We supply airframes to builders of crop-spraying drones, who add their own motors, battery, pump and controls.
We need a four-rotor frame with its spray tank and landing gear, ready to take those parts.

1. Volume: 3,000 a year.
2. Tank: 10 L of crop chemicals. It is filled by hand with the battery in place, through an opening of at least 50 mm, and feeds a 12 mm hose.
3. Mass: 25 kg at take-off. Liquid takes 10 kg, the battery 4 kg and the builder's equipment 4 kg, so the frame with its tank may weigh 7 kg.
4. Rotors: 760 mm across, with at least 200 mm between tips. Each pulls up to 150 N.
5. Motors: 0.8 kg with mount, controller and rotor. Their mounts clamp on a round 35 mm tube, with the rotor axis 51.5 mm beyond its end. A mount is up to 80 mm across and reaches 21 mm below the tube's axis. The motor and its rotor sit 25 to 100 mm above that axis; the motor is up to 100 mm across.
6. Transport: within 700 x 700 x 550 mm with the motors on and the blades folded. One person does it without tools. In that state, whatever has moved must stand a 100 N push at its end.
7. Battery: one pack, up to 200 x 160 x 80 mm, 44.4 V (50.4 V full), with AS150 plugs. It is changed without tools.
8. Current: 150 A lasting in all. Each motor takes 35 A lasting and 70 A for seconds, through an XT90 plug.
9. Controls: a flat place at least 150 mm across, under a cover that opens without tools. It must not resonate at the blades' passing frequency, 150 Hz at most.
10. Field use: sun, rain, dust and spray drift. Water must not run on to the electrics.
11. Ground: it must not tip on a 20 degree slope, full or empty, and needs 60 mm of clearance under the lowest fitting.

# The design

## What 150 N at the end of an arm asks for

Two 760 mm rotors with 200 mm between tips need 960 mm between axes. I take 1,393 mm on the diagonal, which gives 1,393/√2 = 985 mm.

- Hover: 25 kg x 9.81 / 4 = 61 N a rotor.
- Full thrust: 600 N / 25 kg = 24 N for each kilogram carried. The liquid then pulls 240 N and the battery 96 N.
- Arm root, 120 mm from the centre: 150 N x 576.5 mm = 86 N m.

These set the arms, body plates and tank hangers.

## Getting 1.4 m into a 700 mm square

With fixed arms and 100 mm motors the frame is 1,085 mm square, so the arms must fold.

| Choice | Option | Result |
|---|---|---|
| Fold | Down, at the same pivot | Motor axis ends 422 - 374.5 = 47.5 mm up; a 100 mm motor hits the floor |
| Fold | **Level, all the same way round** | Motor axes 267 mm from the centre lines; 634 mm square |
| Lock | Side latch | At mid-height it has 23.5 mm of lever: 56 N m / 0.0235 m = 2.4 kN on one hook |
| Lock | **Threaded sleeve on a cone** | Closes all round and takes up wear |
| Battery | On top of the hood | Has to come off before the cover over the controls opens; 493 + 80 = 573 mm high with the pack on |
| Battery | **In a recess in the tank's top** | Adds no height; 123 mm free under the body |
| Body | One thick plate | Over a socket's 56 mm width, 10 mm is needed for 93 MPa |
| Body | **Two 2 mm plates, 46 mm apart** | 4 mm of sheet in all; the arms sit between them |

The pivot is vertical, 322 mm out and 23 mm beside the arm. At 135 degrees each motor lies on a hooked rest on the next arm's hinge.

## The hinge that must feel like one tube

Full thrust bends the hinge with 150 N x 374.5 mm = 56 N m. Its two halves form one 44 x 4 mm thread and one cone, 1 in 4.5 on the diameter. The sleeve screws over both. Their split faces stay 0.8 mm apart, so the cone clamps the fixed half's trough on to the carbon tube. The sleeve can run 3 mm further, which is 0.67 mm on the diameter for scatter, creep and wear.

The halves are glass-filled nylon. I estimate the trough's section modulus under the thread at 1,800 mm³, hence 31 MPa at full thrust. That still has to be tested, warm and over time.

The pivot is an M5 screw in brass bushes. Two 2 mm polyurethane washers sit in 1.6 mm gaps and brake the fold.

## Arms and their roots

- **Outer arm:** carbon tube, 35 x 32 mm. At the outer row of rivet holes it sees at most 150 N x 321.5 mm = 48 N m. Two of those holes lie near the top and bottom and leave a modulus of about 1,140 mm³, so 42 MPa across the section. Epoxy and six countersunk rivets hold it.
- **Inner arm:** 6061 tube, 40 mm round with four flats 37 mm apart and a 1.5 mm wall. The flats keep the motors upright. At the socket's mouth it sees 150 N x 546.5 mm = 82 N m. Even a plain 37 x 34 mm tube has 1,427 mm³, so the stress there stays under 58 MPa. The cross screw's hole, 30 mm further in, governs: at most 86 N m on about 1,270 mm³ is 68 MPa, and about three times that at the hole's edge, 205 MPa. 6061-T6 yields at about 240 MPa.
- **Root:** an open socket 60 mm long, with a saddle held by four M4 screws. If the arm levers about the socket's inner end, the outer pair takes 91 N m / 47 mm = 1.9 kN, or 1 kN each. At 1.2 N m each screw is preloaded to about 1.5 kN.

The saddle touches neither plate, so clamping leaves the plates flat. The root moment reaches them as 86 N m / 48 mm = 1.8 kN. If one 4 mm dowel took all of that on the 1.6 mm of plate below its chamfer, the bearing stress would be 281 MPa, below the roughly 380 MPa at which 6061-T6 yields in bearing. Carbon plates would be lighter, but the mass limit does not need them.

## Hanging the tank between the legs

The 18 mm carbon legs lean out 20 degrees to a 498 mm track. At full thrust each carries (10 + 4 + 1.1) kg x 24 / 4 = 91 N. One M4 screw goes through hanger and leg into the tank, so the tank does not hang on friction. The filler stands in front of the battery and the drain under the sump.

## How the pieces are made

At 3,000 frames there are at least 12,000 of each arm piece, which suits moulds and extrusion dies.

| Pieces | Material | Process and what it asks |
|---|---|---|
| Top and bottom plate | 6061-T6, 2 mm | Laser-cut flat; dowel holes drilled |
| Arm sockets, saddles, inner tubes | 6061-T6 | Extruded, sawn, drilled; one section along the length |
| Spacers; bushes | 6061-T6; brass | Turned |
| Skid tubes | 6061-T6 | Sawn and drilled |
| Deck | Phenolic laminate, 4 mm | Routed; insulating |
| Canopy, lower shell | ASA | Moulded; parted at the seam; 2.4 mm wall |
| Hinge halves, sleeve, rest, leg seats, tees, hangers, plug holder | PA6-GF30 | Moulded with draft and cored pockets; sleeve thread cut afterwards |
| Tail lens | PC | Moulded |
| Collars, port plugs | EPDM | Pressed in moulds |
| Leg seals, bungs, socket pads, gaskets | EPDM, mostly closed-cell | Die-cut |
| Skid sleeves | Skinned foam | Moulded |
| Tank | HDPE | Rotationally moulded round its inserts; both necks along one draw |
| Cap, outlet | PP | Moulded; round threads strip off the core |
| Power board | FR4 | Etched, soldered, varnished |
| Battery plate | 5052, 2 mm | Laser-cut |

Blow moulding would thin the tank's wall in the recess and channels. Rotational moulding also carries the wall unbroken over the inserts.

**Bought:** carbon tubes, plugs and sockets, pump fuse, battery straps, canopy stays, swivel hose elbow, vent valve, tank inserts, rivets and screws.

## Leads that survive the fold

Each arm carries two 4.5 mm leads, which cross the hinge in a braid 19 mm from the pivot. Folding 135 degrees asks for 19 x 2.36 = 45 mm more length. Two loose turns in the inner tube hold about 77 mm. Three more in the carbon tube let the motor's socket be drawn out from 25 mm inside its tip. Foam bungs shut the arm roots. The main leads run from the board through the belly to a plug holder on a rear leg. One plug is a socket and one a pin, so the pack fits one way only.

The board has one small outlet for the power module and one for the pump. A jammed pump could draw more than its outlet's 15 A, so a 10 A blade fuse stands before it. It is of the 80 V kind, since the common one is rated for 32 V and the full pack has 50.4 V. It is changed with the deck off.

## Building it and getting back in

1. Sockets and power board go on the bottom plate, then the lower shell, spacers and leg seats.
2. Collars drop in from above, and finished arms are pushed in through them. Saddles are screwed down and arms plugged in.
3. Top plate and deck close the body.
4. Legs, skids, tank, cap and canopy follow. The straps are threaded through the battery plate before it goes on the tank.

Four thumb screws under the belly free the canopy. A key reaches the saddle screws through the top plate. Four screws free the tank.

## Check against the brief

1. **Volume:** about 12 frames on each of 250 working days. The processes suit that, but the times for moulding the tank and for assembly have still to be worked out; not costed.
2. **Tank:** opening 60 mm and 12 mm barb, met. I estimate 10.5 L to the brim; the fill is to be tested.
3. **Mass:** about 6.1 kg, met; take-off is then 24.1 kg.
4. **Rotors:** 225 mm between tips, met. At 150 N the inner tubes stay below yield, 205 against 240 MPa, met; the carbon tubes at their rivet holes, all tubes' fatigue, the nylon hinge, leg seats and tank hangers are to be tested.
5. **Motor mounts:** 35 mm tube and a rotor axis 51.5 mm beyond it, met.
6. **Transport:** 634 x 634 x 522 mm, by hand, met. Whether each mount drops behind its rest's tip is to be tested; one with a flat 80 mm underside cannot, since it covers the tip, which stands 1.2 mm higher. Pushed outward, 100 N x 374.5 mm = 37 N m then meets only the friction washers, so this is not met: each rest needs a catch or strap that is closed over the mount by hand. The 100 N push inward is to be tested too: it presses a motor's mount against the next arm's rest, while a bare arm swings on to the shell, about 222 mm from its pivot at the nearest, and presses with 100 x 323 / 222 = 145 N.
7. **Battery:** 172 x 228 mm plate, and 92 mm of height over the tank's rim to bring the pack in, met. The plate alone would let the pack slide, so four hook-and-loop straps, each drawn through its own eye round a bar between two slots, close over the pack in pairs. Over the largest pack a pair needs 80 + 160 + 80 = 320 mm and about 30 mm at each bar, 380 mm in all; two of 300 mm overlap by 220 mm. The model shows them open, with their tails cut short.
8. **Current:** the plugs' 150 A and 90 A are short-time ratings. 90 A covers a motor's 70 A for seconds; the makers' lasting ratings have to be checked against its 35 A, and against the 75 A below. One pair of battery plugs is not rated for 150 A lasting, nor for the 280 A that all four motors draw for seconds at 70 A, so this is not met: before release a second pair of AS150 plugs with its own main leads must share the current, at about 75 A and 140 A a pair, and the buyer has to say whether the pack can have two pairs. The new leads' way out of the belly has to be worked out too, since a port lies opposite the first pair's grommets. How evenly the two pairs share, the lasting load, and the heating of the board and the leads, are to be tested.
9. **Controls:** the deck is flat for 152 mm between its screw heads, and its cover comes off by four thumb screws, met. I estimate its first resonance at 185 Hz; to be tested with the builder's controls on it, whose mass has to be asked.
10. **Weather:** to be tested. The shells meet in a plain lap, which sheds water but does not seal.
11. **Ground:** empty, the centre of mass is about 365 mm up, so it tips at atan(249/365) = 34 degrees, met; full, the liquid brings the centre lower, met. Clearance is 67 mm, met.

Trade-offs I accept: the rotors and the power module, which feeds the flight controller, have no fuses, since a blown one would drop the aircraft. A short in their leads stays an open hazard: the buyer has to say at what current the pack's own protection cuts off. The cap has no tether. The model does not yet have the catches or straps on the motor rests, nor the second pair of AS150 plugs with its main leads.

design.py (build123d, millimetres) builds the pieces and their assembly, and ends with product, the parts list, where each made piece names the folder of its shop programs. Its other words: bodies: what moves as one, the first standing still; joins: how the copies of a body hold; joints: a tree, each at 0 in the pose drawn; after: joints that move first; holds_by: the pair that keeps a setting, or hand, or load; stops: copies that meet at the end of a range; cables: drawn only; order: each copy with the way it comes from, and how far; show: about six seconds of the product at work; comes_out: pulls right out; carries: the load of its use; yearly: how many are made in a year; spec: the ratings, loads, sizes and flows of such a product; drives: what moves each axis. Part 1 of 3:

FILE: design.py
"""Four-arm crop-spraying airframe with a 10 L tank: folding arms, plate body in a two-part shell, skids."""

import functools
import math

from build123d import *


# ---------------------------------------------------------------- layout
ARM_Z = 422  # arm axes and shell seam over the floor
ARM_ANGLES = (45, 135, 225, 315)
WHEELBASE, TIP_R = 1393, 645  # rotor to rotor on the diagonal; the ends of the carbon tubes
PIVOT_R, PIVOT_Y = 322, 23  # fold pivot, along and beside the arm
FOLD = 135  # for transport: there a folded arm's motor lies on the next arm's rest
DRAFT, LEAST_DRAFT = 1, 0.6
SLOPE, LEAST_SLOPE = math.tan(math.radians(DRAFT)), math.tan(math.radians(LEAST_DRAFT))
CLEAR_M3, CLEAR_M4, LEAD_IN = 3.4, 4.5, 0.5
UP = (Align.CENTER, Align.CENTER, Align.MIN)
DOWN = (Align.CENTER, Align.CENTER, Align.MAX)

# ---------------------------------------------------------------- shells (z from the seam)
SHELL_WALL, BROW_R, SHOULDER_R, CREASE_R, SHELL_FILLET = 2.4, 4.5, 4, 1.5, 1.2
ARM_FACE = 225  # the arms leave through walls on |x| + |y| = ARM_FACE
ARM_FACE_R = ARM_FACE / math.sqrt(2)
# Right half of a plan, from nose to tail: x, y, corner radius, lean of the wall that follows.
NOSE_PLAN = [(0, -185, 9, 2), (66, 66 - ARM_FACE, 20, 1.5), (139, 139 - ARM_FACE, 9, 4)]
TAIL_Y = 172
TAIL_PLAN = [(123, 28, 60, 4), (139, ARM_FACE - 139, 9, 1.5), (67, ARM_FACE - 67, 16, 2), (24, TAIL_Y, 12, 1)]
FLANK_END = (91, ARM_FACE - 91, 12, 1.5)  # the hood's flank runs straight from the front arm's wall to the rear arm's
HOOD_PLAN = [*NOSE_PLAN, FLANK_END, *TAIL_PLAN[2:]]
SHOULDER_PLAN = [(123, -24, 6, 4), *TAIL_PLAN[:2], (80, ARM_FACE - 80, 6, 4), (50, 120, 6, 4)]
SEAM_PLAN = [*NOSE_PLAN, (123, -10.6, 30, 4), *TAIL_PLAN]
# Hood sections: y, ridge height, hood hollow, crease x, crease height, step at the crease, and the wing's heights at WING_X.
# The wing rises in a brow over each front arm.
WING_X, SECTION_PITCH = (86, 104, 124, 150), 15
HOOD_ROWS = [
    (-195, 21, 5, 66, 6, 0, 4, 4, 4, 4),
    (-175, 31, 5, 66, 17, 0, 18, 18, 18, 16),
    (-155, 40, 5.5, 66, 27, 0, 30, 30, 28, 23),
    (-135, 47, 6.5, 66, 39, 1.5, 38, 41, 36, 27),
    (-115, 53.5, 7, 66, 49, 4, 42, 44, 38, 28),
    (-90, 60, 7, 67, 58, 5, 50, 44, 37, 28),
    (-45, 67.5, 5.5, 67, 66, 6, 59, 52, 41, 25),
    (0, 71, 3.5, 66, 69, 7, 60, 53, 41, 22),
    (45, 70.5, 1.5, 64, 68, 7, 58, 50, 39, 22),
    (90, 64, 0, 61, 61.5, 7, 52, 46, 37, 23),
    (130, 53, 0, 60, 51, 5, 44, 37, 28, 18),
    (150, 42, 0, 60, 40.5, 1, 36, 30, 24, 16),
    (180, 20, 0, 60, 19, 0, 17, 15, 13, 11),
]
# Sections of the shoulders over the rear arms: y, height of the ledge along the hood's flank, step down from it, outer height.
SHOULDER_ROWS = [(-30, 12, 0, 11), (-10, 20, 0, 19), (10, 31, 0, 28), (30, 37.5, 3, 33), (60, 41, 5, 35), (90, 40.5, 5.5, 32),
                 (115, 37, 2.5, 30), (130, 33.5, 0, 29), (150, 31, 0, 27)]
LEDGE = 5
BELLY_ROWS = [(0, 0), (-30, 0.8), (-33, 1.8), (-35.5, 4.5), (-45, 22)]  # lower shell: z, inset
BELLY_Z = BELLY_ROWS[-1][0]
LIP_HEIGHT, LIP_INSET, LIP_PLAY = 3, 1.25, 0.25  # lap at the seam, which sheds water
ARM_HOLE_D, SHUT_OFF = 46, 5  # the notches' sides lean, where the mould's halves shut on each other
FLOOR_TOP = BELLY_Z + SHELL_WALL
STAY_LENGTH, STAY_FLATS, STAY_CUP = 60, 5.5, (6.8, 5)  # the canopy's stays end in cups on the floor: bore, depth
BOSS_Z, BOSS_ROWS = FLOOR_TOP + STAY_LENGTH, {-142: 30, 132: 46}  # canopy bosses: their ends; y and the height that each is cored to
CANOPY_SCREWS = [(x, y) for y in BOSS_ROWS for x in (-40, 40)]
BOSS_D, INSERT_D, INSERT_LENGTH, WELL_D = 7.6, 4, 5, 8
PORT_D, PORTS = 14, [(-45, -50), (45, -50), (-45, 50), (-84, 0)]  # antenna, pump and radar ports
USB_PORT = (0, 132)
PLUG_FLANGE, PLUG_TAB, TETHER, ANCHOR_D = 1.6, (9, 20, 4), (3, 22), 4  # tab: width, reach, lift; tether: width, reach
LEG_WELL_WALL, LEG_WELL_LEDGE, LEG_WELL_R, LEG_SEAL, LEG_SEAL_GAP = 3, 3, 2, 3, 2  # the wells round the leg seats, and the foam on their rims
GROMMET_D, LEAD_PORTS = 11, [(86, 10), (86, -10)]
LENS_R, LENS_FLANGE_R, LENS_FLANGE = 13, 17, 1.6  # hexagonal tail window
LENS_Y = TAIL_Y - SHELL_WALL - 0.45  # face of the lens's flange
COLLAR_D, COLLAR_OUT, COLLAR_GROOVE, COLLAR_IN_D, COLLAR_IN = 54, 4, 3.2, 50, 2
COLLAR_GRIP, PLUG_GRIP = 1, 0.6  # what the rubber is squeezed by, on the diameter

# ---------------------------------------------------------------- plate body (z from the arm axes)
PLATE, DECK = 2, 4
# Each arm lies in an open socket, whose two cheeks carry the top plate. A saddle between the cheeks clamps the arm, and touches neither plate.
SOCKET_FROM, SOCKET_TO, SOCKET_WIDTH, SOCKET_HEIGHT = 90, 150, 56, 46
SOCKET_PLAY, SOCKET_SIDE_PLAY = 0.04, 0.3  # as clamped; beside the arm's flats
HALF_GAP = SOCKET_HEIGHT / 2
PLATE_TOP = HALF_GAP + PLATE
SOCKET_RELIEF, SOCKET_CROWN, SOCKET_LEDGE, SOCKET_CORNER = 21, 28, 7, 1  # the relief underneath: how far below the arm's axis, and its width; the ledges under the saddle
CHEEK_Y, CHEEK, CHEEK_FLARE = 31, 8, (-9, 3)
SADDLE_R, SADDLE_TOP, SADDLE_WIDTH, SADDLE_EARS, SADDLE_BLEND = 23.5, 22, 52, (SOCKET_LEDGE + 3, 18), 2
SCREW_R_IN, SCREW_R_OUT, SCREW_Y, UNDER_Y, UNDER_R_OUT = 97, 129, 24, 19, 140
TOP_DOWEL, UNDER_DOWEL = ((SCREW_R_IN + SCREW_R_OUT) / 2, -CHEEK_Y), (121, -SCREW_Y)  # one in each face of a socket takes the plate's shear
DOWEL_D, DOWEL_LENGTH, DOWEL_PRESS, DOWEL_HOLE = 4, 8, 0.02, 4.1
DOWEL_DRILL, DOWEL_SEAT = 3.8, (DOWEL_LENGTH - PLATE, 7)  # reamed and drilled depths
PINCH_R, PINCH_Y, CROSS_R, CROSS_HOLE, CROSS_HEAD_HOLE = (103, 137), 22.5, 120, 4.2, 8
PLATE_TAP, PINCH_TAP = (9.2, 10.5), (10.5, 11.8)  # thread and drill depths; the pinch screws' from the ledge
TOP_QUARTER = [(112, 40), (130, 86), (86, 130), (50, 110)]
BOTTOM_INSET, BOTTOM_SIDE, BOTTOM_CORNER = 3.7, 84, (128, 90.5)  # the bottom plate follows the shell's side over the leg wells
PLATE_CORNER = 6
BOTTOM_WINDOWS = [((82, 0), (22, 32)), ((-82, 0), (22, 32)), ((0, 84), (32, 22)), ((0, -84), (32, 22))]
WELL_APOTHEM, DECK_APOTHEM = 72, 86
CLINCH_HOLE, CLINCH_SHANK, CLINCH_BODY = 4.2, 0.9, (6.3, 1.5)  # M3 self-clinching nuts under the well's rim take the deck's screws
DECK_SLOTS = [(x, y) for x in (-48, 48) for y in (-30, -16, 16, 30)]
DECK_SLOT = (26, 6)
SPACER_D, SPACER_CHAMFER, SPACER_TAP = 6, 0.3, (9, 10.5)
END_SPACERS = [(x, y) for y in (-96, 96) for x in (-30, 30)]
SIDE_SPACERS = [(x, y) for y in (-24, 24) for x in (-102, 102)]

# ---------------------------------------------------------------- electrics
BOARD, BOARD_APOTHEM, POST_HEIGHT = 2, 52, 15
BOARD_Z = POST_HEIGHT - HALF_GAP
BOARD_POSTS = [(0, 45), (0, -45), (-45, 0), (45, 0)]
MAIN_PADS, MAIN_HOLE, POST_HOLE = [(36, 10), (36, -10)], 4.5, 3.2
XT90_R, XT90_PITCH, XT90_PIN = 27.5, 10.9, 3.8  # XT90PW: its pins
XT90_BACK, XT90_SIZE, XT90_PLUG = 2.5, (27, 21, 10), 18  # its body behind the pins, its body, and the plug's
XT30_AT, PUMP_AT, XT30_SIZE, XT30_PITCH, XT30_PIN = (-30, 0), (0, -30), (10.2, 5.2, 10), 5, 1.8  # XT30U
FUSE_AT, FUSE_SIZE, FUSE_PITCH, FUSE_CLIP = (0, -14), (19, 5, 12), 14, (5, 6, 8)  # the pump's blade fuse, and the two clips that it stands in
MOTOR_PLUG_SUNK = 25  # each arm's socket waits so far inside the carbon tube, and is drawn out by its cord to be plugged
LEAD_D, SLACK_R, SLACK_PITCH = 4.5, 12, 54
SIGNAL_D, SIGNAL_Z = 4, 7  # the way through each bung for the buyer's throttle lead
BRAID_D, BRAID_Y, BRAID_SPAN = 12, 4, (-60, 60)  # the sleeve that the leads cross the hinge in: beside the arm's axis; its ends from the pivot
BUNG_R, BUNG, BUNG_GRIP = 108, 4, 1  # foam bungs shut the arms' roots and hold the sockets: place, thickness, squeeze on the diameter

# ---------------------------------------------------------------- arms (hinge: x from the pivot)
INNER_D, INNER_FLATS, INNER_WALL, INNER_LENGTH, INNER_FROM = 40, 37, 1.5, 230, 83
OUTER_D, OUTER_BORE, OUTER_LENGTH = 35, 32, 310
TUBE_END = INNER_FROM + INNER_LENGTH - PIVOT_R
OUTER_FROM = TIP_R - OUTER_LENGTH - PIVOT_R
CUFF_FROM, CUFF_D, CUFF_FLATS, BEAD = -65, 45, 42, 4
CUFF_PLAY, CUFF_SEAT = 0.3, 24  # room for epoxy; the bore is straight for CUFF_SEAT, and drafted from there to its mouth
CUFF_RIVETS, CUFF_PAD_D, CUFF_PAD, BUTTON_D, BUTTON_HEIGHT, BUTTON_BLEND = (-52, -22), 8, 0.5, 15, 2.2, 0.8
RIVET_D, RIVET_HOLE, RIVET_HEAD, RIVET_TAIL = 3.2, 3.3, (6.5, 1.1), (4.4, 2.5)  # ISO 15977 3.2 x 8; head and set tail: across, high
FLANGE_FROM, FLANGE_TO, FLANGE_Z, POST_Y = -3, 7, 23.5, -24.5
POST_X, POST_POCKETS = 2, [(6.7, 12, 5), (11.7, 2, 10.5), (20.7, 2.6, 25.5)]  # pockets behind the rest: z, height, depth
LUG_Z, LUG_BACK, LUG_R, LUG_CORNER, LUG_ROOT = 16.5, -16, 7, 3, 15
LUG_POCKETS = [([(-13.6, 27.5), (-13.6, 23), (-7.2, 23.8), (-6.2, 27.5)], 5),
               ([(-13.6, 21.3), (-13.6, 16), (-11.6, 14), (-5.8, 19.6), (-6.8, 22.1)], 5),
               ([(-10.4, 12.6), (-5.5, 8), (-2.3, 16.7), (-4.5, 18.3)], 4.5), ([(-3.6, 7), (0, 5), (0.4, 16.2), (-1, 16.2)], 4.5),
               ([(1.8, 4), (5, 4), (5, 18), (2.2, 16.6)], 4.5), ([(-13, 20.5), (-13, 17), (-9.5, 17), (-9.5, 20.5)], 9.5)]  # outline, depth
WEB_COLUMNS, WEB_ROW, WEB_POCKET, WEB_FLOOR = (-13.5, -10), 7.6, (2.2, 13.4), 21  # four pockets in the web between the lugs: x, z, size
WEB_DROP = 3.5  # the web's top falls toward the knuckle, so that the folded half clears it
KNUCKLE_R, KNUCKLE_Z, KNUCKLE_BLENDS = 7, 16.2, (3, 1.2)  # its blends into the web's back and into the thread's neck
ROOF_POCKETS, ROOF_POCKET_X, ROOF_POCKET = [(2.4, 18.5), (7.2, 17.5), (12, 15)], 6, (3, 2)  # in the throat's roof: z, floor; size
KNUCKLE_ROOM = KNUCKLE_R + 0.4  # from the pivot to the web between the lugs
THROAT, THROAT_TOP, ROOT_BORE = (25, 30), 15, (33.5, 32)  # both halves are thick behind the carbon tube: the leads' way through them
DRAG_D, DRAG_BORE, DRAG, DRAG_SQUEEZE = 12, 6.8, 2, 0.4  # friction washers, stretched over the bushes between knuckle and lugs
KNUCKLE_END, DRAG_ROOM = LUG_Z - DRAG + DRAG_SQUEEZE, KNUCKLE_R + 0.5
BUSH_D, BUSH_BORE, BUSH_LENGTH, PIVOT_HOLE = 7, 5.1, 8, 5.6
BUSH_PRESS, BUSH_PROUD, BUSH_CHAMFER = 0.04, 1.5, 0.3  # a light press, which strains the nylon little: the knurl holds
PIVOT_BUSH, LUG_BUSH = BUSH_LENGTH + BUSH_PROUD, FLANGE_Z - LUG_Z
THREAD_D, THREAD_PITCH, THREAD_DEPTH, THREAD_FROM, THREAD_TO, THREAD_ROOT, THREAD_FLANK = 44, 4, 1.2, 9.5, 28, 1.3, 30
THREAD_FILLET = 0.7
NUT_BORE, NUT_D, NUT_ROOT, NUT_RELIEF = 42.2, 44.3, 1.5, (26, 32)  # the sleeve's thread, chased after moulding
NUT_RELIEF_D, RELIEF_RAMP = NUT_D + 0.1, 2  # the sleeve's relief runs out on a slope, so that it is no notch
NOSE_TO, RING_TO, BOND, END_GAP = 44, 60.5, 0.3, 0.3
SPLIT_GAP, TROUGH_PLAY = 0.8, 0.05  # the halves' split faces never meet, so the sleeve clamps the trough on the carbon tube
SPIGOT_D, RING_D, CONE_FROM, CONE_RUN = THREAD_D - 2 * THREAD_DEPTH, 40, 36, 4.5  # the sleeve's cone: its length for each mm of diameter
CONE_TO, CONE_PLAY, SLEEVE_PLAY = CONE_FROM + CONE_RUN * (SPIGOT_D - RING_D), 0.04, 0.5
TAKE_UP = 3
TUBE_RIVETS, TUBE_RIVET_ANGLES = (33, 53), (-65, 0, 65)  # through the moving half and the carbon tube, under the sleeve
SUNK_HEAD_D, SUNK_HEAD_R = 5.8, 19.5  # their 90 degree heads: across, and from the arm's axis
SLEEVE_FROM, SLEEVE_TO, SLEEVE_D, SLEEVE_END_D = FLANGE_TO + 0.5 + TAKE_UP, 61, 50, 44
SLEEVE_BAND, SLEEVE_SHOULDER, SLEEVE_BLEND = 14, (47, 54), 8
GRIP_FIELDS, GRIP_GROOVES, GRIP_PITCH, GRIP_GROOVE = 6, 6, 8, (1.7, 0.7)  # fields of grooves between plain lands; degrees; width, depth
SLEEVE_TRAVEL = 52
REST_SCREW_Z, REST_THICK, REST_WIDTH, REST_TAB, REST_SEAT, REST_SINK_D = 16.5, 8.2, 9.4, 10, 4.5, 6
# The rest's hook, from the post: the chamfered heel, the sole that rises to the toe, the upturned tip, and the top of the foot.
REST_HEEL, REST_TOE = ((0, -23.5), (9, -31)), (32.5, -26.5)
REST_TIP, REST_FOOT = ((36, -19.8), (33.5, -19.8)), ((30, -22), (REST_THICK, -21))
REST_POCKET, REST_BACK_POCKET, REST_SOLE_POCKET = (5, 5.6), 24, (4, 28, -23.4)  # width, depth; length; from, to, roof
TAPPING_PILOT, TAPPING_CLEAR, PILOT_DEPTH = 2.4, 3.2, 14.5  # for 2.9 screws

# ---------------------------------------------------------------- landing gear (z along the leg from the skid's axis)
TRACK, LEG_Y, LEAN = 498, 65, 20
GEAR_D, GEAR_BORE, GEAR_PLAY = 18, 15, 0.2
SKID_LENGTH, FOAM_D, FOAM_FROM, FOAM_END, FOAM_R = 584, 40, 92, 6, 4
SKID_Z = FOAM_D / 2
SIN, COS = math.sin(math.radians(LEAN)), math.cos(math.radians(LEAN))
LEG_SPAN = (ARM_Z - PLATE_TOP - SKID_Z) / COS  # to the bottom plate
SEAT_X = TRACK / 2 - LEG_SPAN * SIN
LEG_FROM, LEG_LENGTH, LEG_SHOULDER = 18, 375, 0.9
# The ears are so thick that the screw pulls along the band and does not bend it.
CLAMP_D, CLAMP_SLIT, CLAMP_SLIT_LENGTH, EAR_THICK, EAR_REACH, EAR_SCREW, EAR_R = 23.2, 3, 20, 6, 16.5, 13, 3
EAR_SEAT, EAR_POCKET = 4.5, 5.7  # head and nut are sunk: their seats from the slit's middle, and the pockets' flats
TEE_LENGTH, TEE_HEIGHT, TEE_EAR, GUSSET, GUSSET_TOP = 44, 44, 11, 2.4, 23
TEE_BOSS_D, TEE_BOSS_TOP, TEE_SCREW = 6.4, 20.5, 32  # a screw goes up through the skid into a boss under the leg
SEAT_LENGTH, SEAT_FLANGE, SEAT_EAR = 44, 5, 12
SEAT_BOLT_Z, SEAT_PAD, SEAT_BOLT_HOLE = -27.5, (7, 24), 3.1  # a bolt through seat and leg carries the tank; its pads: width, across
LIMITER_D, LIMITER_HEAD = 6, (8.5, 1)  # metal sleeves take the screws' preload past the nylon
UNDER_R = LEG_Y * math.sqrt(2) + UNDER_Y  # one of the two inner screws under a socket lies in line with a leg
SEAT_SIDE = ((UNDER_R_OUT + SCREW_Y) / math.sqrt(2) - SEAT_X, (UNDER_R_OUT - SCREW_Y) / math.sqrt(2) - LEG_Y)
SEAT_HOLES = [SEAT_SIDE, (SEAT_SIDE[0], -SEAT_SIDE[1]), ((UNDER_R + UNDER_Y) / math.sqrt(2) - SEAT_X, 0)]
SEAT_PLAN = [(-27.5, -4), (0, -22.5), (8.5, -22), (13.2, 0), (8.5, 22), (0, 22.5), (-27.5, 4)]  # the seat's flange
WINDOW_PLAN = [(-28.5, -4.6), (-0.4, -23.5), (-0.4, 23.5), (-28.5, 4.6)]  # the inner sides of its well in the lower shell
HANGER_AT, HANGER_BAND, HANGER_EARS, HANGER_EAR = 244, (-19, 15), (-9.5, 9.5), 29  # the band's ends and the clamp screws, from the tank's screw
BLOCK_X, BLOCK_SIZE, BLOCK_R = 21, (19, 24), 2  # the block that lies in the tank's channel: its sole from the leg's axis; width, height
BLOCK_WALL, BLOCK_RIB = 2.4, 2  # it is cored from its sole, round the screw's boss
# One screw goes through ears, leg and block into the tank, so that the tank does not hang on friction.
HANGER_SCREW, HANGER_SEAT, HANGER_SINK_D, HANGER_HOLE = 40, 13.5, 9.8, 5.5  # its length; its head's seat and room
HOLDER_AT, HOLDER_BAND, HOLDER_X, HOLDER_Z, HOLDER_Y, HOLDER_WALL = 337, 12, -19, (8, -11), (-9, 13), 2.6
AS150_D, AS150_LENGTH, AS150_SEAT = 11, 28, 11.3  # AS150 bullet housing

# ---------------------------------------------------------------- tank (z from the floor)
TANK_WALL, TANK_R, TANK_TOP, TANK_FRONT, TANK_SIDE, TANK_BACK = 3, 11, 277, -152, 155, 176
WAIST_Z, SIDE_LEAN, SHOULDER_GAP = 196, 0.02, 14.5  # the tank's shoulders are parallel to the legs, so far from their axes
SHOULDER_X = TRACK / 2 - SHOULDER_GAP / COS  # where they would meet the skids' height
# Facets of the right half: a point and the outward normal.
HULL = [
    ((0, TANK_FRONT, 0), (0, -1, 0)),
    ((0, TANK_FRONT, 179), (0, -75, -66)),
    ((109, TANK_FRONT, 271), (66, -74, -13)),
    ((SHOULDER_X, 0, SKID_Z), (COS, 0, SIN)),
    ((TANK_SIDE, 0, WAIST_Z), (1, 0, SIDE_LEAN)),
    ((TANK_SIDE, 0, WAIST_Z + 4), (66, 0, -75)),
    ((0, 0, 124), (6, -2, -100)),
    ((0, TANK_BACK, 0), (0, 1, 0)),
    ((0, TANK_BACK, 172), (0, 60, -80)),
    ((TANK_SIDE, 92, 220), (76, 62, 0)),
    ((0, 104, TANK_TOP), (0, 33, 94)),
]
SUMP_Z, KEEL_R, BELLY_BLEND = 112, 8, 4  # keel and flank pads run into the hull in blends
KEEL = [((0, 0, 200), (0, 0, 1)), ((0, TANK_FRONT, 0), (0, -1, 0)), ((62, 0, 170), (100, 0, -12)), ((0, -148, 148), (0, -60, -100)),
        ((0, 0, SUMP_Z), (0, 0, -1)), ((0, -30, SUMP_Z), (0, 20, -100)), ((0, 90, 170), (0, 100, -20))]
CREST_TOP, CREST_X, CREST_R = 288, (47, 62), (14, 8)  # behind the filler: top and foot of its ramps, and their blends
RECESS_Z, RECESS_DRAFT, RIM_R, FLOOR_R = 252, 10, 9, 3
# Right half of the battery's recess, with a round bay in each front corner and a finger bay in each side: x, y, corner radius.
RECESS_PLAN = [(60, -119, 24), (72, -123, 16), (95, -123, 15), (95, -97, 16), (90, -85, 24), (90, -44, 24), (103, -22, 12),
               (103, 22, 12), (90, 44, 24), (90, 117, 16)]
CHANNEL_DRAFT, CHANNEL_R = 35, 6
TAB_CHANNEL, HANGER_CHANNEL = 88, 28  # their floors' widths: through the rear rim, and down the shoulders at each leg
SPOUT_Y, SPOUT_R, SPOUT_TOP, SPOUT_CHIN, SPOUT_SLOPE = -225, 47, 272, 256, 38
SPOUT_LEAN, SPOUT_EDGE, SPOUT_BLEND = 3.5, 8.5, 8
CAP_TOP, CAP_TILT, CAP_D, CAP_HEIGHT, CAP_WALL = (0, -229, 306), 6, 104, 24, 3
CAP_FLUTES, FLUTE_R, FLUTE_DEPTH, CAP_PANELS, PANEL_R, SPOKE, CAP_BOSS_R = 12, 20, 2.2, 3, (18, 42), 9, 11
NECK_D, NECK_LENGTH, NECK_LEAD_IN, FILLER_D = 72, 15, 1.5, 60
CAP_SEAL, CAP_SEAL_GAP, GASKET, SQUEEZED = 3, 2.1, 2, 1.7  # the cap's sponge gasket and the outlet's solid one, free and shut
NECK_PITCH, NECK_THREAD, NECK_DEPTH, NECK_RIDGE = 4, 14, 1.2, 1.7
FLANK_PLAY, BEAD_PLAY = 0.08, 0.3  # on the loaded flanks, and in the grooves' width
BEAD_FLANK, BEAD_TURNS, BEAD_R = 30, 2, 0.4  # the threads in cap and outlet are round beads that strip off the core
CAP_BEAD, OUTLET_BEAD = (1, 0.32), (0.95, 0.35)  # height, and the bore's play over the neck's crests
NECK_TURNS, NECK_GROOVE_FROM = 5, -3  # both necks are moulded plain with the tank, and their threads milled
VALVE_D, VALVE_GRIP, VALVE_LENGTH, VALVE_SOCKET, VENT_D = 6, 0.6, 7, 4, 2  # its socket, and what it is squeezed by
CAP_SKIRT = 2  # the threaded inner skirt's wall
DRAIN_Y, DRAIN_D, DRAIN_NECK, DRAIN_HOLE = -62, 38, 17, 28
DRAIN_PITCH, DRAIN_DEPTH, DRAIN_RIDGE, OUTLET_NUT, OUTLET_FLOOR, OUTLET_RIBS = 3, 1, 1.2, 11, 3, 12
OUTLET_BOSS_D, OUTLET_BOSS, PORT_THREAD, PORT_PITCH, PORT_CORE = 19, 7, 13.16, 1.337, 11  # tapped G1/4
BANJO_D, BANJO_HEIGHT, BANJO_HEAD = 20, 14.5, (17, 4)
BARB_D, BARB_BORE, BARB_REACH, BARB_PITCH = 12, 8, 33, 6  # for 12 mm hose
TANK_NUT_FLATS, TANK_NUT_LENGTH, TANK_NUT_THREAD, TANK_NUT_GROOVE = 8, 11, 9, (4, 6, 6.4)  # blind M4 inserts; groove: from, to, diameter
FRONT_HOLE, SIDE_HOLE_Z = (60, 262), 207  # blind holes in the front and the sides, for the tapping screws of the buyer's lamp and hose clips
BLIND_D, BLIND_DEPTH = 4, 7
MELT_FILLET = 1.2  # what the melt leaves inside, round the foot of each insert and pin
FLANK_PAD_AT, FLANK_PAD_R, FLANK_PAD_DRAFT, FLANK_PAD_EDGE = (113.5, -50, 149), 15, 10, 6  # a round pad under each flank
TRAY, TRAY_WIDTH, TRAY_Y, TRAY_CORNER = 2, 172, (-115, 113), 14
TAB_WIDTH, TAB_Y, TRAY_SCREWS = 64, 158, (-108, 150)
TRAY_SINK, TRAY_SINK_HOLE = 9, 6.8  # the front screw, ISO 10642 M4, lies flush; the wide hole leaves no knife edge
CHEVRONS, CHEVRON_PITCH, CHEVRON_AT, CHEVRON_SIZE, CHEVRON_ANGLE = 10, 15.5, (32, -66), (38, 5), 28
SLOT_SIZE, MIDDLE_SLOTS, STRAP_X, STRAP_Y = (26, 3), (-50, 12, 74), (70, 79), (-46, 15, 76)
STRAP_WAY = (17, 160, 4)  # width, length and depth of the grooves in which the straps pass under the plate
STRAP, STRAP_ENDS, STRAP_NIP = (20, 2), (12, 40), 0.8  # width, thickness; how high the end with the eye and the tail are drawn; its grip over the bar


# ================================================================ shared sketches and bodies
def mirrored(half):
    """A whole plan, anticlockwise, from its right half: (x, y, radius, lean of the wall that follows)."""
    left = [(-x, y, r, half[k - 1][3]) for k, (x, y, r, _) in enumerate(half) if x][::-1]
    if half[0][0]:
        left[-1] = (*left[-1][:3], half[0][3])
    return half + left


def plan_face(half, z=0, inset=0, leaning=False):
    """The plan at height z with its walls moved in by inset, and by their lean if leaning."""
    corners = mirrored(half)
    walls = []
    for (x0, y0, _, lean), (x1, y1, _, _) in zip(corners, corners[1:] + corners[:1]):
        normal = Vector(y1 - y0, x0 - x1).normalized()
        walls.append((normal, normal.dot(Vector(x0, y0)) - inset - leaning * z * math.tan(math.radians(lean))))
    points, radii = [], []
    for (a, p), (b, q), corner in zip(walls[-1:] + walls, walls, corners):
        turn = a.X * b.Y - a.Y * b.X
        points.append(((p * b.Y - q * a.Y) / turn, (q * a.X - p * b.X) / turn, z))
        radii.append(max(corner[2] - inset * math.copysign(1, turn), 3))
    face = Face(Wire.make_polygon(points))
    for point, radius in zip(points, radii):
        face = face.fillet_2d(radius, [face.vertices().sort_by_distance(point)[0]])
    return face


def ruled(*faces):
    return Solid.make_loft([f.outer_wire() for f in faces], ruled=True)


def even(rows):
    """Rows at even steps of y, on curves that pass through the given ones and never overshoot them."""
    rates = [[(v - u) / (b[0] - a[0]) for u, v in zip(a, b)] for a, b in zip(rows, rows[1:])]
    slopes = [rates[0], *([2 * p * q / (p + q) if p * q > 0 else 0 for p, q in zip(a, b)] for a, b in zip(rates, rates[1:])), rates[-1]]
    out = []
    for y in range(rows[0][0], rows[-1][0] + 1, SECTION_PITCH):
        k = max(n for n, row in enumerate(rows[:-1]) if row[0] <= y)
        h = rows[k + 1][0] - rows[k][0]
        t = (y - rows[k][0]) / h
        out.append([(1 + 2 * t) * (1 - t)**2 * a + t * (1 - t)**2 * h * p + t * t * (3 - 2 * t) * b + t * t * (t - 1) * h * q
                    for a, b, p, q in zip(rows[k], rows[k + 1], slopes[k], slopes[k + 1])])
    return out


def hood_line(row, wall):
    """A cut across the hood's right half: hollow from the ridge to the crease, a step, and the crowned wing. It runs on past the ridge."""
    _, ridge, hollow, x, z, step, *wing = row
    x, middle = x - 0.55 * wall, (ridge + z) / 2 - hollow
    sag, rise, fall = (ridge - z + 3 * hollow) / x, (z - middle) / x, (z - step - wing[0]) / (WING_X[0] - x - 4)
    return [(-150, ridge), (-60, ridge + 12 * sag), (-12, ridge + 12 * sag), (0, ridge), (12, ridge - 12 * sag), (x / 2, middle),
            (x - 10, z - 10 * rise), (x - 2.5, z - 2.5 * rise), (x, z), (x + 1, z - step / 4), (x + 3, z - 3 * step / 4), (x + 4, z - step),
            (x + 7, z - step - 3 * fall), *zip(WING_X, wing)]


def shoulder_line(row, wall):
    """A cut across the right shoulder: a blend out of the hood's flank, the ledge, its step, and the deck over the arm."""
    y, z, step, outer = row
    (x0, y0, _, lean), (x1, y1, _, _) = NOSE_PLAN[-1], FLANK_END
    x = x0 + (x1 - x0) * (y - y0) / (y1 - y0) - z * math.tan(math.radians(lean)) - 0.6 * wall
    edge, foot = x + LEDGE, z - step - 0.6
    return [*[(u, z + 4) for u in (-150, 0, x - 24, x - 12, x - 4)], (x, z + 1.6), (x + 1.6, z), (edge - 1, z - 0.3), (edge + 1, z - 0.6),
            *[(edge + u, foot + (outer - foot) * u / (150 - edge)) for u in (3.5, 6, 12)], (150, outer)]


def roof(rows, line, wall):
    """All that lies under the loft through the rows' lines, which is lowered by the wall."""
    cuts, sections = [(row[0], line(row, wall)) for row in even(rows)], []
    for k, (y, cut) in enumerate(cuts):
        (y0, before), (y1, after) = cuts[max(k - 1, 0)], cuts[min(k + 1, len(cuts) - 1)]
        points = [Vector(x, y, z - wall * math.hypot(1.03, (b[1] - a[1]) / (y1 - y0))) for (x, z), a, b in zip(cut, before, after)]
        top = Edge.make_bspline(points, [0] * 3 + list(range(len(points) - 2)) + [len(points) - 3] * 3, 3)
        feet = [points[-1], Vector(150, y, -40), Vector(-150, y, -40), points[0]]
        sections.append(Wire([top, *(Edge.make_line(a, b) for a, b in zip(feet, feet[1:]))]))
    return Solid.make_loft(sections)


def browed(plan, cover, radius, wall):
    """The right half of leaning walls on a plan under a roof, with the brow rounded."""
    with BuildPart() as part:
        add(ruled(plan_face(plan, -wall, wall, True), plan_face(plan, 80, wall, True)))
        add(cover, mode=Mode.INTERSECT)
        top = max(part.faces(), key=lambda f: min(v.Z for v in f.vertices()) > 5 and len(f.edges()))
        fillet(top.edges(), radius - wall)
        split(bisect_by=Plane.YZ)
    return part.solid()


@functools.cache
def canopy_body(wall=0):
    """The canopy's outside, or with a wall the room in it."""
    with BuildPart() as part:
        add(browed(HOOD_PLAN, roof(HOOD_ROWS, hood_line, wall), BROW_R, wall))
        add(browed(SHOULDER_PLAN, roof(SHOULDER_ROWS, shoulder_line, wall), SHOULDER_R, wall))
        fillet([edge for edge in sharp_edges(part.part) if edge.center().X > 5 and edge.center().Z > 1], CREASE_R + wall)
        mirror(about=Plane.YZ)
    return part.solid()


def facet_planes(facets, inset):
    """The planes of both halves' facets, moved in by inset."""
    return [Plane((side * x, y, z), z_dir=(side * a, b, c)).offset(-inset) for (x, y, z), (a, b, c) in facets for side in ((1, -1) if a else (1,))]


def keel(inset):
    with BuildPart() as part:
        Box(900, 900, 900)
        for plane in facet_planes(KEEL, inset):
            split(bisect_by=plane, keep=Keep.BOTTOM)
        fillet(part.edges(), KEEL_R - inset)
    return part.solid()


def hull(inset):
    """The tank's faceted trunk under its crested top, with all edges rounded."""
    (x0, x1), crest, top = CREST_X, CREST_TOP - inset, TANK_TOP - inset
    less = inset * math.tan(math.atan2(CREST_TOP - TANK_TOP, x1 - x0) / 2)
    half = [(300, 0), (300, top), (x1 - less, top), (x0 - less, crest)]
    with BuildPart() as part:
        with BuildSketch(Plane.XZ) as front:
            Polygon(*half, *[(-x, z) for x, z in half[::-1]], align=None)
            fillet(front.vertices().group_by(Axis.Y)[-1], CREST_R[0] - inset)
            fillet([v for v in front.vertices() if abs(abs(v.X) - x1 + less) < 0.01], CREST_R[1] + inset)
        extrude(amount=300, both=True)
        for plane in facet_planes(HULL, inset):
            split(bisect_by=plane, keep=Keep.BOTTOM)
        fillet(sharp_edges(part.part), TANK_R - inset)
    return part.solid()


def spout(inset):
    """The filler's beak, as far as the front wall."""
    slope, root = math.radians(SPOUT_SLOPE), TANK_FRONT + 15
    r = SPOUT_R - inset
    with BuildPart() as part:
        with BuildSketch(Plane((0, SPOUT_Y, SPOUT_TOP)).rotated((SPOUT_LEAN, 0, 0))):
            Circle(r)
            Rectangle(2 * r, root + 20 - SPOUT_Y, align=(Align.CENTER, Align.MIN))
        extrude(amount=150, both=True)
        split(bisect_by=Plane.XY.offset(SPOUT_TOP - inset), keep=Keep.BOTTOM)
        split(bisect_by=Plane((0, SPOUT_Y - SPOUT_R, SPOUT_CHIN), z_dir=(0, math.sin(slope), math.cos(slope))).offset(inset))
        split(bisect_by=Plane.XZ.offset(-root))
        fillet([edge for edge in sharp_edges(part.part) if edge.center().Y < root - 1], SPOUT_EDGE - inset)
        split(bisect_by=Plane.XZ.offset(-TANK_FRONT - inset))
    return part.solid()


def recess(inset):
    """The battery's seat, grown by inset."""
    floor = plan_face([(*corner, 0) for corner in RECESS_PLAN], RECESS_Z - inset, -inset * math.tan(math.radians(45 - RECESS_DRAFT / 2)))
    with BuildPart() as part:
        extrude(floor, amount=42, dir=(0, 0, 1), taper=-RECESS_DRAFT)
        fillet(part.faces().sort_by(Axis.Z)[0].edges(), FLOOR_R + inset)
    return part.solid()


def channel(width, length, depth, inset):
    """A channel along Y with flared sides and its floor at z = 0, grown by inset."""
    with BuildPart() as part:
        with BuildSketch(Plane.XY.offset(-inset)):
            Rectangle(width + 2 * inset * math.tan(math.radians(45 - CHANNEL_DRAFT / 2)), length)
        extrude(amount=depth, taper=-CHANNEL_DRAFT)
        fillet(part.faces().sort_by(Axis.Z)[0].edges().filter_by(Axis.Y), CHANNEL_R + inset)
    return part.solid()


def hollow_in_top(width, length, y, floor, corner, lean, inset):
    """A drafted recess in the tank's top, grown by inset."""
    with BuildPart() as part:
        with BuildSketch(Plane.XY.offset(floor - inset)):
            with Locations((0, y)):
                grown = inset * math.tan(math.radians(45 - lean / 2))
                RectangleRounded(width + 2 * grown, length + 2 * grown, corner + grown)
        extrude(amount=45, taper=-lean)
        fillet(part.faces().sort_by(Axis.Z)[0].edges(), 3 + inset)
    return part.solid()


def sharp_edges(solid):
    """The edges at which two faces meet at an angle."""
    normals = {}
    for face in solid.faces():
        for edge in face.edges():
            normals.setdefault(edge, []).append(face.normal_at(edge.position_at(0.5)))
    return [edge for edge, pair in normals.items() if len(pair) == 2 and pair[0].dot(pair[1]) < 0.999]


def helical(base, tip, land, flank, pitch, start, turns, radius=0):
    """A right-handed ridge or groove about Z, turn by turn: from the radius base to its land at the radius tip, rising from start on +X."""
    foot = base + math.copysign(0.2, base - tip)
    half = land / 2 + math.tan(math.radians(flank)) * abs(foot - tip)
    section = Face(Wire.make_polygon([(foot, 0, -half), (tip, 0, -land / 2), (tip, 0, land / 2), (foot, 0, half)]))
    if radius:
        section = section.fillet_2d(radius, [v for v in section.vertices() if abs(v.X - tip) < 0.01])
    turn = Solid.sweep(section, Edge.make_helix(pitch, pitch, base), is_frenet=True)
    return [Pos(0, 0, start + k * pitch) * turn for k in range(turns)]


def neck_groove(d, pitch, depth, ridge):
    """The square groove of a neck's thread, whose root has that diameter."""
    return helical(d / 2 + depth, d / 2, pitch - ridge, 0, pitch, NECK_GROOVE_FROM, NECK_TURNS)


CAP_PLACE = Pos(CAP_TOP) * Rot(CAP_TILT, 0, 0)
DRAIN_PLACE = Pos(0, DRAIN_Y, SUMP_Z) * Rot(CAP_TILT, 0, 0) * Pos(0, 0, -DRAIN_NECK)  # both necks lie along the mould's draw
NECK_TOP = -CAP_WALL - CAP_SEAL_GAP  # under the cap's top
STUB_PLACE = CAP_PLACE * Pos(0, 0, NECK_TOP - NECK_LENGTH)
NECK, DRAIN = (NECK_D, NECK_PITCH, NECK_DEPTH, NECK_RIDGE), (DRAIN_D, DRAIN_PITCH, DRAIN_DEPTH, DRAIN_RIDGE)


def neck(d, length, inset, taper=0):
    """A neck from its end at z = 0. Outside, a chamfer leads the thread in, whose crests may taper like the cap's bore; inside, the melt rounds the corner."""
    r = d / 2 - inset
    with BuildPart() as part:
        if inset:
            Cylinder(r, length, align=UP)
            fillet(part.edges().sort_by(Axis.Z)[0], inset - 0.4)
        else:
            end = r - taper * (NECK_LENGTH - NECK_LEAD_IN)
            add(revolved([(0, 0), (end - NECK_LEAD_IN, 0), (end, NECK_LEAD_IN), (r, NECK_LENGTH), (r, length), (0, length)]))
    return part.part


def flank_pad(inset):
    """From its sole at z = 0 up into the tank."""
    with BuildPart() as part:
        with BuildSketch(Plane.XY.offset(inset)):
            Circle(FLANK_PAD_R - inset * math.tan(math.radians(45 - FLANK_PAD_DRAFT / 2)))
        extrude(amount=40, taper=-FLANK_PAD_DRAFT)
        fillet(part.edges().sort_by(Axis.Z)[0], FLANK_PAD_EDGE - inset)
    return part.part


@functools.cache
def tank_body(inset=0):
    """The tank's outside, or with an inset the room in it."""
    with BuildPart() as part:
        add(hull(inset))
        add(recess(inset), mode=Mode.SUBTRACT)
        fillet(sharp_edges(part.part), RIM_R - inset)
        add(Pos(0, TANK_BACK + 9, RECESS_Z) * channel(TAB_CHANNEL, 150, 40, inset), mode=Mode.SUBTRACT)
        add([place * Rot(0, 0, 90) * channel(HANGER_CHANNEL, 140, 15, inset) for place in HANGER_NUTS], mode=Mode.SUBTRACT)
        fillet(sharp_edges(part.part), CHANNEL_R - inset)
        add([keel(inset), spout(inset)])
        fillet([edge for edge in sharp_edges(part.part) if abs(edge.center().Y - TANK_FRONT - inset) < 0.01 and abs(edge.center().X) < SPOUT_R + 1],
               SPOUT_BLEND + inset)
        width, length, depth = STRAP_WAY
        with Locations(*[(side * sum(STRAP_X) / 2, 0) for side in (1, -1)]):
            add(hollow_in_top(width, length, STRAP_Y[1], RECESS_Z - depth, 6, RECESS_DRAFT, inset), mode=Mode.SUBTRACT)
        add(STUB_PLACE * Pos(0, 0, NECK_LENGTH - inset) * Rot(180, 0, 0) * neck(NECK_D + 2 * NECK_DEPTH, NECK_LENGTH + 30, inset, SLOPE))
        add(DRAIN_PLACE * Pos(0, 0, inset) * neck(DRAIN_D + 2 * DRAIN_DEPTH, DRAIN_NECK + 4, inset))
        if inset:
            fillet(part.edges().filter_by(GeomType.ELLIPSE).filter_by(lambda edge: edge.is_closed), inset)
        x, y, z = FLANK_PAD_AT
        with Locations(Pos(x, y, z), Pos(-x, y, z) * Rot(0, 0, 180)):
            add(flank_pad(inset))
        fillet([edge for edge in sharp_edges(part.part) if abs(edge.center().X) > SPOUT_R - 2 and edge.center().Z < WAIST_Z], BELLY_BLEND + inset)
    return part.solid()


def flatted(d, flats):
    """A circle with four flats: the inner arm's section."""
    with BuildSketch() as section:
        Circle(d / 2)
        Rectangle(flats, flats, mode=Mode.INTERSECT)
    return section.sketch


def arm_section(x, play):
    """A seat for the inner arm, across X."""
    return Plane.YZ.offset(x) * flatted(INNER_D + play, INNER_FLATS + play).face()


def rounded_polygon(points, radius):
    with BuildSketch() as outline:
        Polygon(*points, align=None)
        fillet(outline.vertices(), radius)
    return outline.sketch


def revolved(points, axis=Axis.Z):
    """A profile of (radius, height) turned about Z, or of (length, radius) about X."""
    with BuildPart() as part:
        with BuildSketch(Plane.XZ if axis == Axis.Z else Plane.XY):
            Polygon(*points, align=None)
        revolve(axis=axis)
    return part.part


def tapped(d, pitch, depth, drilled):
    """A blind tapped or reamed hole down from z = 0, with the drill's point; the drill is smaller by pitch."""
    core = (d - pitch) / 2
    return revolved([(0, 0), (d / 2, 0), (d / 2, -depth), (core, -depth), (core, -drilled), (0, -drilled - 0.6 * core)])


def thread_relief(bore, d, span, ramp=0):
    """The groove of diameter d that an inside thread about Z runs out into; its far side slopes over ramp."""
    r = d / 2
    return revolved([(bore / 2 - 2, span[0]), (r, span[0]), (r, span[1]), (bore / 2 - 0.1, span[1] + ramp), (bore / 2 - 2, span[1] + ramp)])


def pin(d, start, way, length):
    return Solid.make_cylinder(d / 2, length, Plane(start, z_dir=way))


def cone(d0, d1, start, way, length):
    return Solid.make_cone(d0 / 2, d1 / 2, length, Plane(start, z_dir=way))


def lead_in(d, mouth, way):
    return cone(d + 2 * LEAD_IN, d, mouth, way, LEAD_IN)


def side_box(x0, x1, y0, y1, z0, z1):
    return Solid.make_box(x1 - x0, y1 - y0, z1 - z0, Plane((x0, y0, z0)))


def polar(points):
    """Points of the first arm's frame, at all four arms."""
    return [(r * math.cos(a) - y * math.sin(a), r * math.sin(a) + y * math.cos(a))
            for a in map(math.radians, ARM_ANGLES) for r, y in points]


TOP_SCREWS = [(r, y) for r in (SCREW_R_IN, SCREW_R_OUT) for y in (-CHEEK_Y, CHEEK_Y)]
UNDER_SCREWS = [(UNDER_R_OUT, -SCREW_Y), (UNDER_R_OUT, SCREW_Y), (UNDER_R, -UNDER_Y), (UNDER_R, UNDER_Y)]
PINCH_SCREWS = [(r, y) for r in PINCH_R for y in (-PINCH_Y, PINCH_Y)]
SEAT_SPOTS = [[(side * (SEAT_X + x), end * (LEG_Y + y)) for x, y in SEAT_HOLES] for side in (1, -1) for end in (-1, 1)]

SEAT_BOLTS = [spots[1] for spots in SEAT_SPOTS]
SEAT_SCREWS = [spots[k] for spots in SEAT_SPOTS for k in (0, 2)]
FREE_UNDER = [p for p in polar(UNDER_SCREWS) if all(math.dist(p, q) > 1 for q in SEAT_SCREWS)]


# ================================================================ shells
def shell_openings(toward):
    """What the seam is cut back for, open toward the other shell (+1 up, -1 down): the four collars and the tail lens."""
    r, lean = ARM_HOLE_D / 2, math.radians(SHUT_OFF)
    tangent, mouth = (r * math.cos(lean), -toward * r * math.sin(lean)), (r / math.cos(lean) + 10 * math.tan(lean), 10 * toward)
    with BuildPart() as arm:
        with BuildSketch(Plane.YZ.offset(ARM_FACE_R - 6)):
            with BuildLine():
                ThreePointArc(tangent, (0, -toward * r), (-tangent[0], tangent[1]))
                Polyline(tangent, mouth, (-mouth[0], mouth[1]), (-tangent[0], tangent[1]))
            make_face()
        extrude(amount=12, dir=(1, 0, 0))
        split(bisect_by=Plane((ARM_FACE_R + 4, 0, 0), z_dir=(math.cos(lean), 0, -toward * math.sin(lean))), keep=Keep.BOTTOM)
    with BuildPart() as part:
        with BuildSketch(Plane.XZ.offset(-TAIL_Y - 6)):
            RegularPolygon(LENS_R + LIP_PLAY, 6)
            with Locations((0, 7 * toward)):
                Rectangle(2 * (LENS_R + LIP_PLAY), 14)
        extrude(amount=11)
        split(bisect_by=Plane((0, TAIL_Y + 3, 0), z_dir=(0, math.cos(lean), -toward * math.sin(lean))), keep=Keep.BOTTOM)
        add([Rot(0, 0, angle) * arm.part for angle in ARM_ANGLES])
    return part.part


def canopy_room():
    """All that the canopy's core fills: the room, less four bosses, and the rebate for the lap."""
    with BuildPart() as part:
        add(canopy_body(SHELL_WALL))
        add(ruled(*(plan_face(SEAM_PLAN, z, LIP_INSET - LIP_PLAY, True) for z in (-1, LIP_HEIGHT + LIP_PLAY))))
        for x, y in CANOPY_SCREWS:
            cored = BOSS_ROWS[y]
            add(Pos(x, y) * revolved([(INSERT_D / 2, BOSS_Z), (BOSS_D / 2, BOSS_Z), (BOSS_D / 2 + 0.45, 60), (0, 60), (0, cored),
                                      (INSERT_D / 2 - 0.25, cored), (INSERT_D / 2, BOSS_Z + INSERT_LENGTH + 1)]), mode=Mode.SUBTRACT)
    return part.part


def make_canopy():
    with BuildPart() as part:
        add(canopy_body())
        add([canopy_room(), shell_openings(-1)], mode=Mode.SUBTRACT)
    return part.part


SPACERS = SIDE_SPACERS + END_SPACERS
PLUGGED = PORTS + [USB_PORT]
WELL_RIM = -PLATE_TOP - LEG_SEAL_GAP


def side_wall(y, inset):
    """The point at y on the lower shell's right side, between the arms, moved in by inset."""
    (x0, y0), (x1, y1) = (corner[:2] for corner in (TAIL_PLAN[:2] if y > 0 else SEAM_PLAN[2:4]))
    slope = (x1 - x0) / (y1 - y0)
    return x0 + slope * (y - y0) - inset * math.hypot(1, slope), y


def well_plan(end, grown, inset):
    """The right front (end -1) or rear (1) leg's well: its inner sides moved out by grown, its outer side inset from the shell's."""
    inner = [(SEAT_X + x - grown * (1 if abs(y) < 10 else 0.3), LEG_Y + y + math.copysign(grown, y) * (0.55 if abs(y) < 10 else 1))
             for x, y in WINDOW_PLAN]
    near, far = inner[1][1], inner[2][1]
    corner = side_wall(end * (BOTTOM_SIDE - 2), inset)
    outer = [side_wall(end * near, inset), corner, (ARM_FACE - inset * math.sqrt(2) - far, end * far)]
    return ([(x, end * y) for x, y in inner[:2]] + outer + [(x, end * y) for x, y in inner[2:]])[::end]


WALL_INSET = BELLY_ROWS[1][1] + SHELL_WALL  # of the lower shell's inner face, at the wells' rims


def leg_wells(solid):
    """The four wells that the leg seats stand in, or if solid the walls round them. They rise to the seals under the bottom plate."""
    if solid:
        rows = [(WELL_RIM, LEG_WELL_WALL, WALL_INSET - 1), (BELLY_Z, LEG_WELL_WALL + 0.3, WALL_INSET - 1)]
    else:
        rows = [(WELL_RIM, 0, WALL_INSET + LEG_WELL_LEDGE), (BELLY_Z, 0.3, 0.6)]
    right = [ruled(*(Pos(0, 0, z) * rounded_polygon(well_plan(end, grown, inset), LEG_WELL_R).face() for z, grown, inset in rows)) for end in (-1, 1)]
    return right + [well.mirror(Plane.YZ) for well in right]


def belly_towers(wall):
    """The screw wells under the spacers, or with a wall the towers round them."""
    r, foot, top = WELL_D / 2 + wall, BELLY_Z - 5, wall - PLATE_TOP - SHELL_WALL
    return [Pos(spot) * revolved([(0, foot), (r + (top - foot) * SLOPE, foot), (r, top), (0, top)]) for spot in SPACERS]


def belly_body():
    """The lower shell's outside, with its lip and its wells."""
    with BuildPart() as part:
        add(ruled(*(plan_face(SEAM_PLAN, z, inset) for z, inset in BELLY_ROWS)))
        add(ruled(*(plan_face(SEAM_PLAN, z, LIP_INSET, True) for z in (0, LIP_HEIGHT))))
        add(belly_towers(0), mode=Mode.SUBTRACT)
    return part.part


def belly_room():
    """The room in the lower shell, less its towers, the walls of the leg wells, and the cups that lead the canopy's stays in."""
    rows = [(LIP_HEIGHT + 1, SHELL_WALL - 0.1), (-29.6, WALL_INSET), (-31.8, 3.9), (-33.6, 5.9), (FLOOR_TOP, 22.6)]
    r, depth = STAY_CUP[0] / 2, STAY_CUP[1]
    cup = revolved([(r, -1), (r + 3.4, -1), (r + 3.4, 0), (r + 2.7, 0.3), (r + 2.4, 1), (r + 2.3, depth), (r + 1.6, depth), (r + 0.05, depth - 3)])
    with BuildPart() as part:
        add(ruled(*(plan_face(SEAM_PLAN, z, inset) for z, inset in rows)))
        add(belly_towers(SHELL_WALL), mode=Mode.SUBTRACT)
        fillet([edge for edge in part.edges(Select.NEW) if edge.center().Z < FLOOR_TOP + 6], SHELL_FILLET)
        with BuildPart(mode=Mode.INTERSECT) as over_floor:
            add(side_box(-200, 200, -200, 200, FLOOR_TOP, 10))
            add(leg_wells(True), mode=Mode.SUBTRACT)
            fillet([edge for foot in over_floor.faces().sort_by(Axis.Z)[0].inner_wires() for edge in foot.edges()], SHELL_FILLET)
        add([Pos(x, y, FLOOR_TOP) * cup for x, y in CANOPY_SCREWS], mode=Mode.SUBTRACT)
    return part.part


def belly_holes():
    """The holes through the lower shell's floor: leg wells, ports and their plugs' anchors, leads and screws."""
    with BuildPart() as part:
        add(leg_wells(False))
        for spots, d, top in ((PLUGGED, PORT_D, -40), ([(x, y - TETHER[1]) for x, y in PLUGGED], ANCHOR_D, -40),
                              (LEAD_PORTS, GROMMET_D, -40), (CANOPY_SCREWS, CLEAR_M3, -40), (SPACERS, CLEAR_M3, 1 - PLATE_TOP)):
            with Locations(*[(x, y, top) for x, y in spots]):
                Cylinder(d / 2, 7, align=DOWN)
    return part.part


def make_lower_shell():
    with BuildPart() as part:
        add(belly_body())
        add(belly_room(), mode=Mode.SUBTRACT)
        add(belly_holes(), mode=Mode.SUBTRACT)
        add(shell_openings(1), mode=Mode.SUBTRACT)
    return part.part


def leg_seal_plans(end):
    """Outline and window of the seal on a leg well's rim, about the leg."""
    return [[(x - SEAT_X, y - end * LEG_Y) for x, y in well_plan(end, *sizes)]
            for sizes in ((LEG_WELL_WALL + 1, WALL_INSET), (0, WALL_INSET + LEG_WELL_LEDGE))]


def leg_seal(end):
    outline, window = leg_seal_plans(end)
    with BuildPart() as part:
        with BuildSketch():
            add(rounded_polygon(outline, LEG_WELL_R))
            add(rounded_polygon(window, LEG_WELL_R), mode=Mode.SUBTRACT)
        extrude(amount=LEG_SEAL / 2, both=True)
    return part.part


def make_front_leg_seal():
    return leg_seal(-1)


def make_rear_leg_seal():
    return leg_seal(1)


def make_collar():
    with BuildPart() as part:
        groove, back = -COLLAR_GROOVE, -COLLAR_GROOVE - COLLAR_IN
        add(revolved([(back, 0), (back, COLLAR_IN_D / 2), (groove, COLLAR_IN_D / 2), (groove, ARM_HOLE_D / 2), (0, ARM_HOLE_D / 2),
                      (0, COLLAR_D / 2), (COLLAR_OUT, COLLAR_D / 2), (COLLAR_OUT, 0)], Axis.X))
        fillet(part.faces().sort_by(Axis.X)[-1].edges(), 2)
        extrude(Plane.YZ * flatted(INNER_D - COLLAR_GRIP, INNER_FLATS - COLLAR_GRIP), amount=10, both=True, mode=Mode.SUBTRACT)
    return part.part


def make_lens():
    with BuildPart() as part:
        with BuildSketch():
            RegularPolygon(LENS_FLANGE_R, 6)
        extrude(amount=-LENS_FLANGE, taper=2)
        with BuildSketch():
            RegularPolygon(LENS_R, 6)
        extrude(amount=TAIL_Y - LENS_Y, taper=2)
        with BuildSketch(Plane.XY.offset(-LENS_FLANGE)):
            RegularPolygon(LENS_R - 2.2, 6)
        extrude(amount=TAIL_Y - LENS_Y - 0.2, taper=3, mode=Mode.SUBTRACT)
    return part.part


TAB_TOP = [(PLUG_TAB[1], -PLUG_TAB[2]), (PLUG_TAB[1] - 2.4, -PLUG_TAB[2]), ((PORT_D + PLUG_GRIP) / 2 + 3, 0)]  # from its tip to the flange


def make_port_plug():
    """A tab stands off the belly to pull it by; on the other side a tether ends in a stud, which stays in the shell."""
    r, stud, (width, reach, lift) = (PORT_D + PLUG_GRIP) / 2, (ANCHOR_D + PLUG_GRIP / 2) / 2, PLUG_TAB
    with BuildPart() as part:
        add(revolved([(0, -PLUG_FLANGE), (r + 1.8, -PLUG_FLANGE), (r + 2.5, -0.8), (r + 2.5, 0), (r, 0), (r, SHELL_WALL),
                      (r + 0.4, SHELL_WALL), (r + 0.4, SHELL_WALL + 0.5),
                      (r - 0.6, SHELL_WALL + 2), (r - 1.8, SHELL_WALL + 2), (r - 2, 0), (0, 0)]))
        with BuildSketch(Plane.YZ):
            Polygon((r, 0), (r, -PLUG_FLANGE), (r + 2.5, -PLUG_FLANGE), (reach - 3, -lift - PLUG_FLANGE), (reach, -lift - PLUG_FLANGE),
                    *TAB_TOP, align=None)
        extrude(amount=width / 2, both=True)
        add(side_box(-TETHER[0] / 2, TETHER[0] / 2, -TETHER[1], -r, -1.2, 0))
        add(Pos(0, -TETHER[1]) * revolved([(0, -PLUG_FLANGE), (stud + 1.8, -PLUG_FLANGE), (stud + 1.8, 0), (stud, 0), (stud, SHELL_WALL),
                                           (stud + 0.6, SHELL_WALL), (stud + 0.6, SHELL_WALL + 0.5), (1, SHELL_WALL + 3), (0, SHELL_WALL + 3)]))
    return part.part


# ================================================================ plate body
def four_quarters(quarter):
    right = [(x, -y) for x, y in quarter[::-1]] + quarter
    return right + [(-x, y) for x, y in right[::-1]]


BOTTOM_HALF = [corner for end, waist in ((-1, SEAM_PLAN[3][1]), (1, TAIL_PLAN[0][1])) for corner in
               [*(side_wall(y, BOTTOM_INSET) for y in (waist, end * BOTTOM_SIDE)), *((x, end * y) for x, y in (BOTTOM_CORNER, *TOP_QUARTER[2:]))][::end]]
TOP_OUTLINE, BOTTOM_OUTLINE = four_quarters(TOP_QUARTER), BOTTOM_HALF + [(-x, y) for x, y in BOTTOM_HALF[::-1]]
TOP_DOWELS, UNDER_DOWELS = polar([TOP_DOWEL]), polar([UNDER_DOWEL])
DECK_SCREWS = [(spot.position.X, spot.position.Y) for spot in PolarLocations((WELL_APOTHEM + DECK_APOTHEM) / 2, 8)]  # one in each side of the rim
# A key reaches the pinch screws through the top plate.
TOP_HOLES = {CLEAR_M3: SPACERS, CLEAR_M4: polar(TOP_SCREWS + PINCH_SCREWS), CROSS_HEAD_HOLE: polar([(CROSS_R, 0)])}
BOTTOM_HOLES = {CLEAR_M3: SPACERS + BOARD_POSTS, CLEAR_M4: polar(UNDER_SCREWS) + SEAT_BOLTS}
TOP_DRILLED, BOTTOM_DRILLED = {DOWEL_HOLE: TOP_DOWELS, CLINCH_HOLE: DECK_SCREWS}, {DOWEL_HOLE: UNDER_DOWELS}


def octagon(apothem):
    r = apothem / math.cos(math.pi / 8)
    return [(r * math.cos(math.radians(22.5 + 45 * k)), r * math.sin(math.radians(22.5 + 45 * k))) for k in range(8)]


def drill_through(holes):
    with BuildSketch() as pattern:
        for d, spots in holes.items():
            with Locations(*spots):
                Circle(d / 2)
    return pattern.sketch


def make_top_plate():
    with BuildPart() as part:
        with BuildSketch():
            add(rounded_polygon(TOP_OUTLINE, PLATE_CORNER))
            add(rounded_polygon(octagon(WELL_APOTHEM), PLATE_CORNER), mode=Mode.SUBTRACT)
            add(drill_through(TOP_HOLES | TOP_DRILLED), mode=Mode.SUBTRACT)
        extrude(amount=PLATE)
    return part.part


def make_bottom_plate():
    with BuildPart() as part:
        with BuildSketch():
            add(rounded_polygon(BOTTOM_OUTLINE, PLATE_CORNER))
            for spot, size in BOTTOM_WINDOWS:
                with Locations(spot):
                    RectangleRounded(*size, PLATE_CORNER, mode=Mode.SUBTRACT)
            add(drill_through(BOTTOM_HOLES | BOTTOM_DRILLED), mode=Mode.SUBTRACT)
        extrude(amount=PLATE)
    return part.part
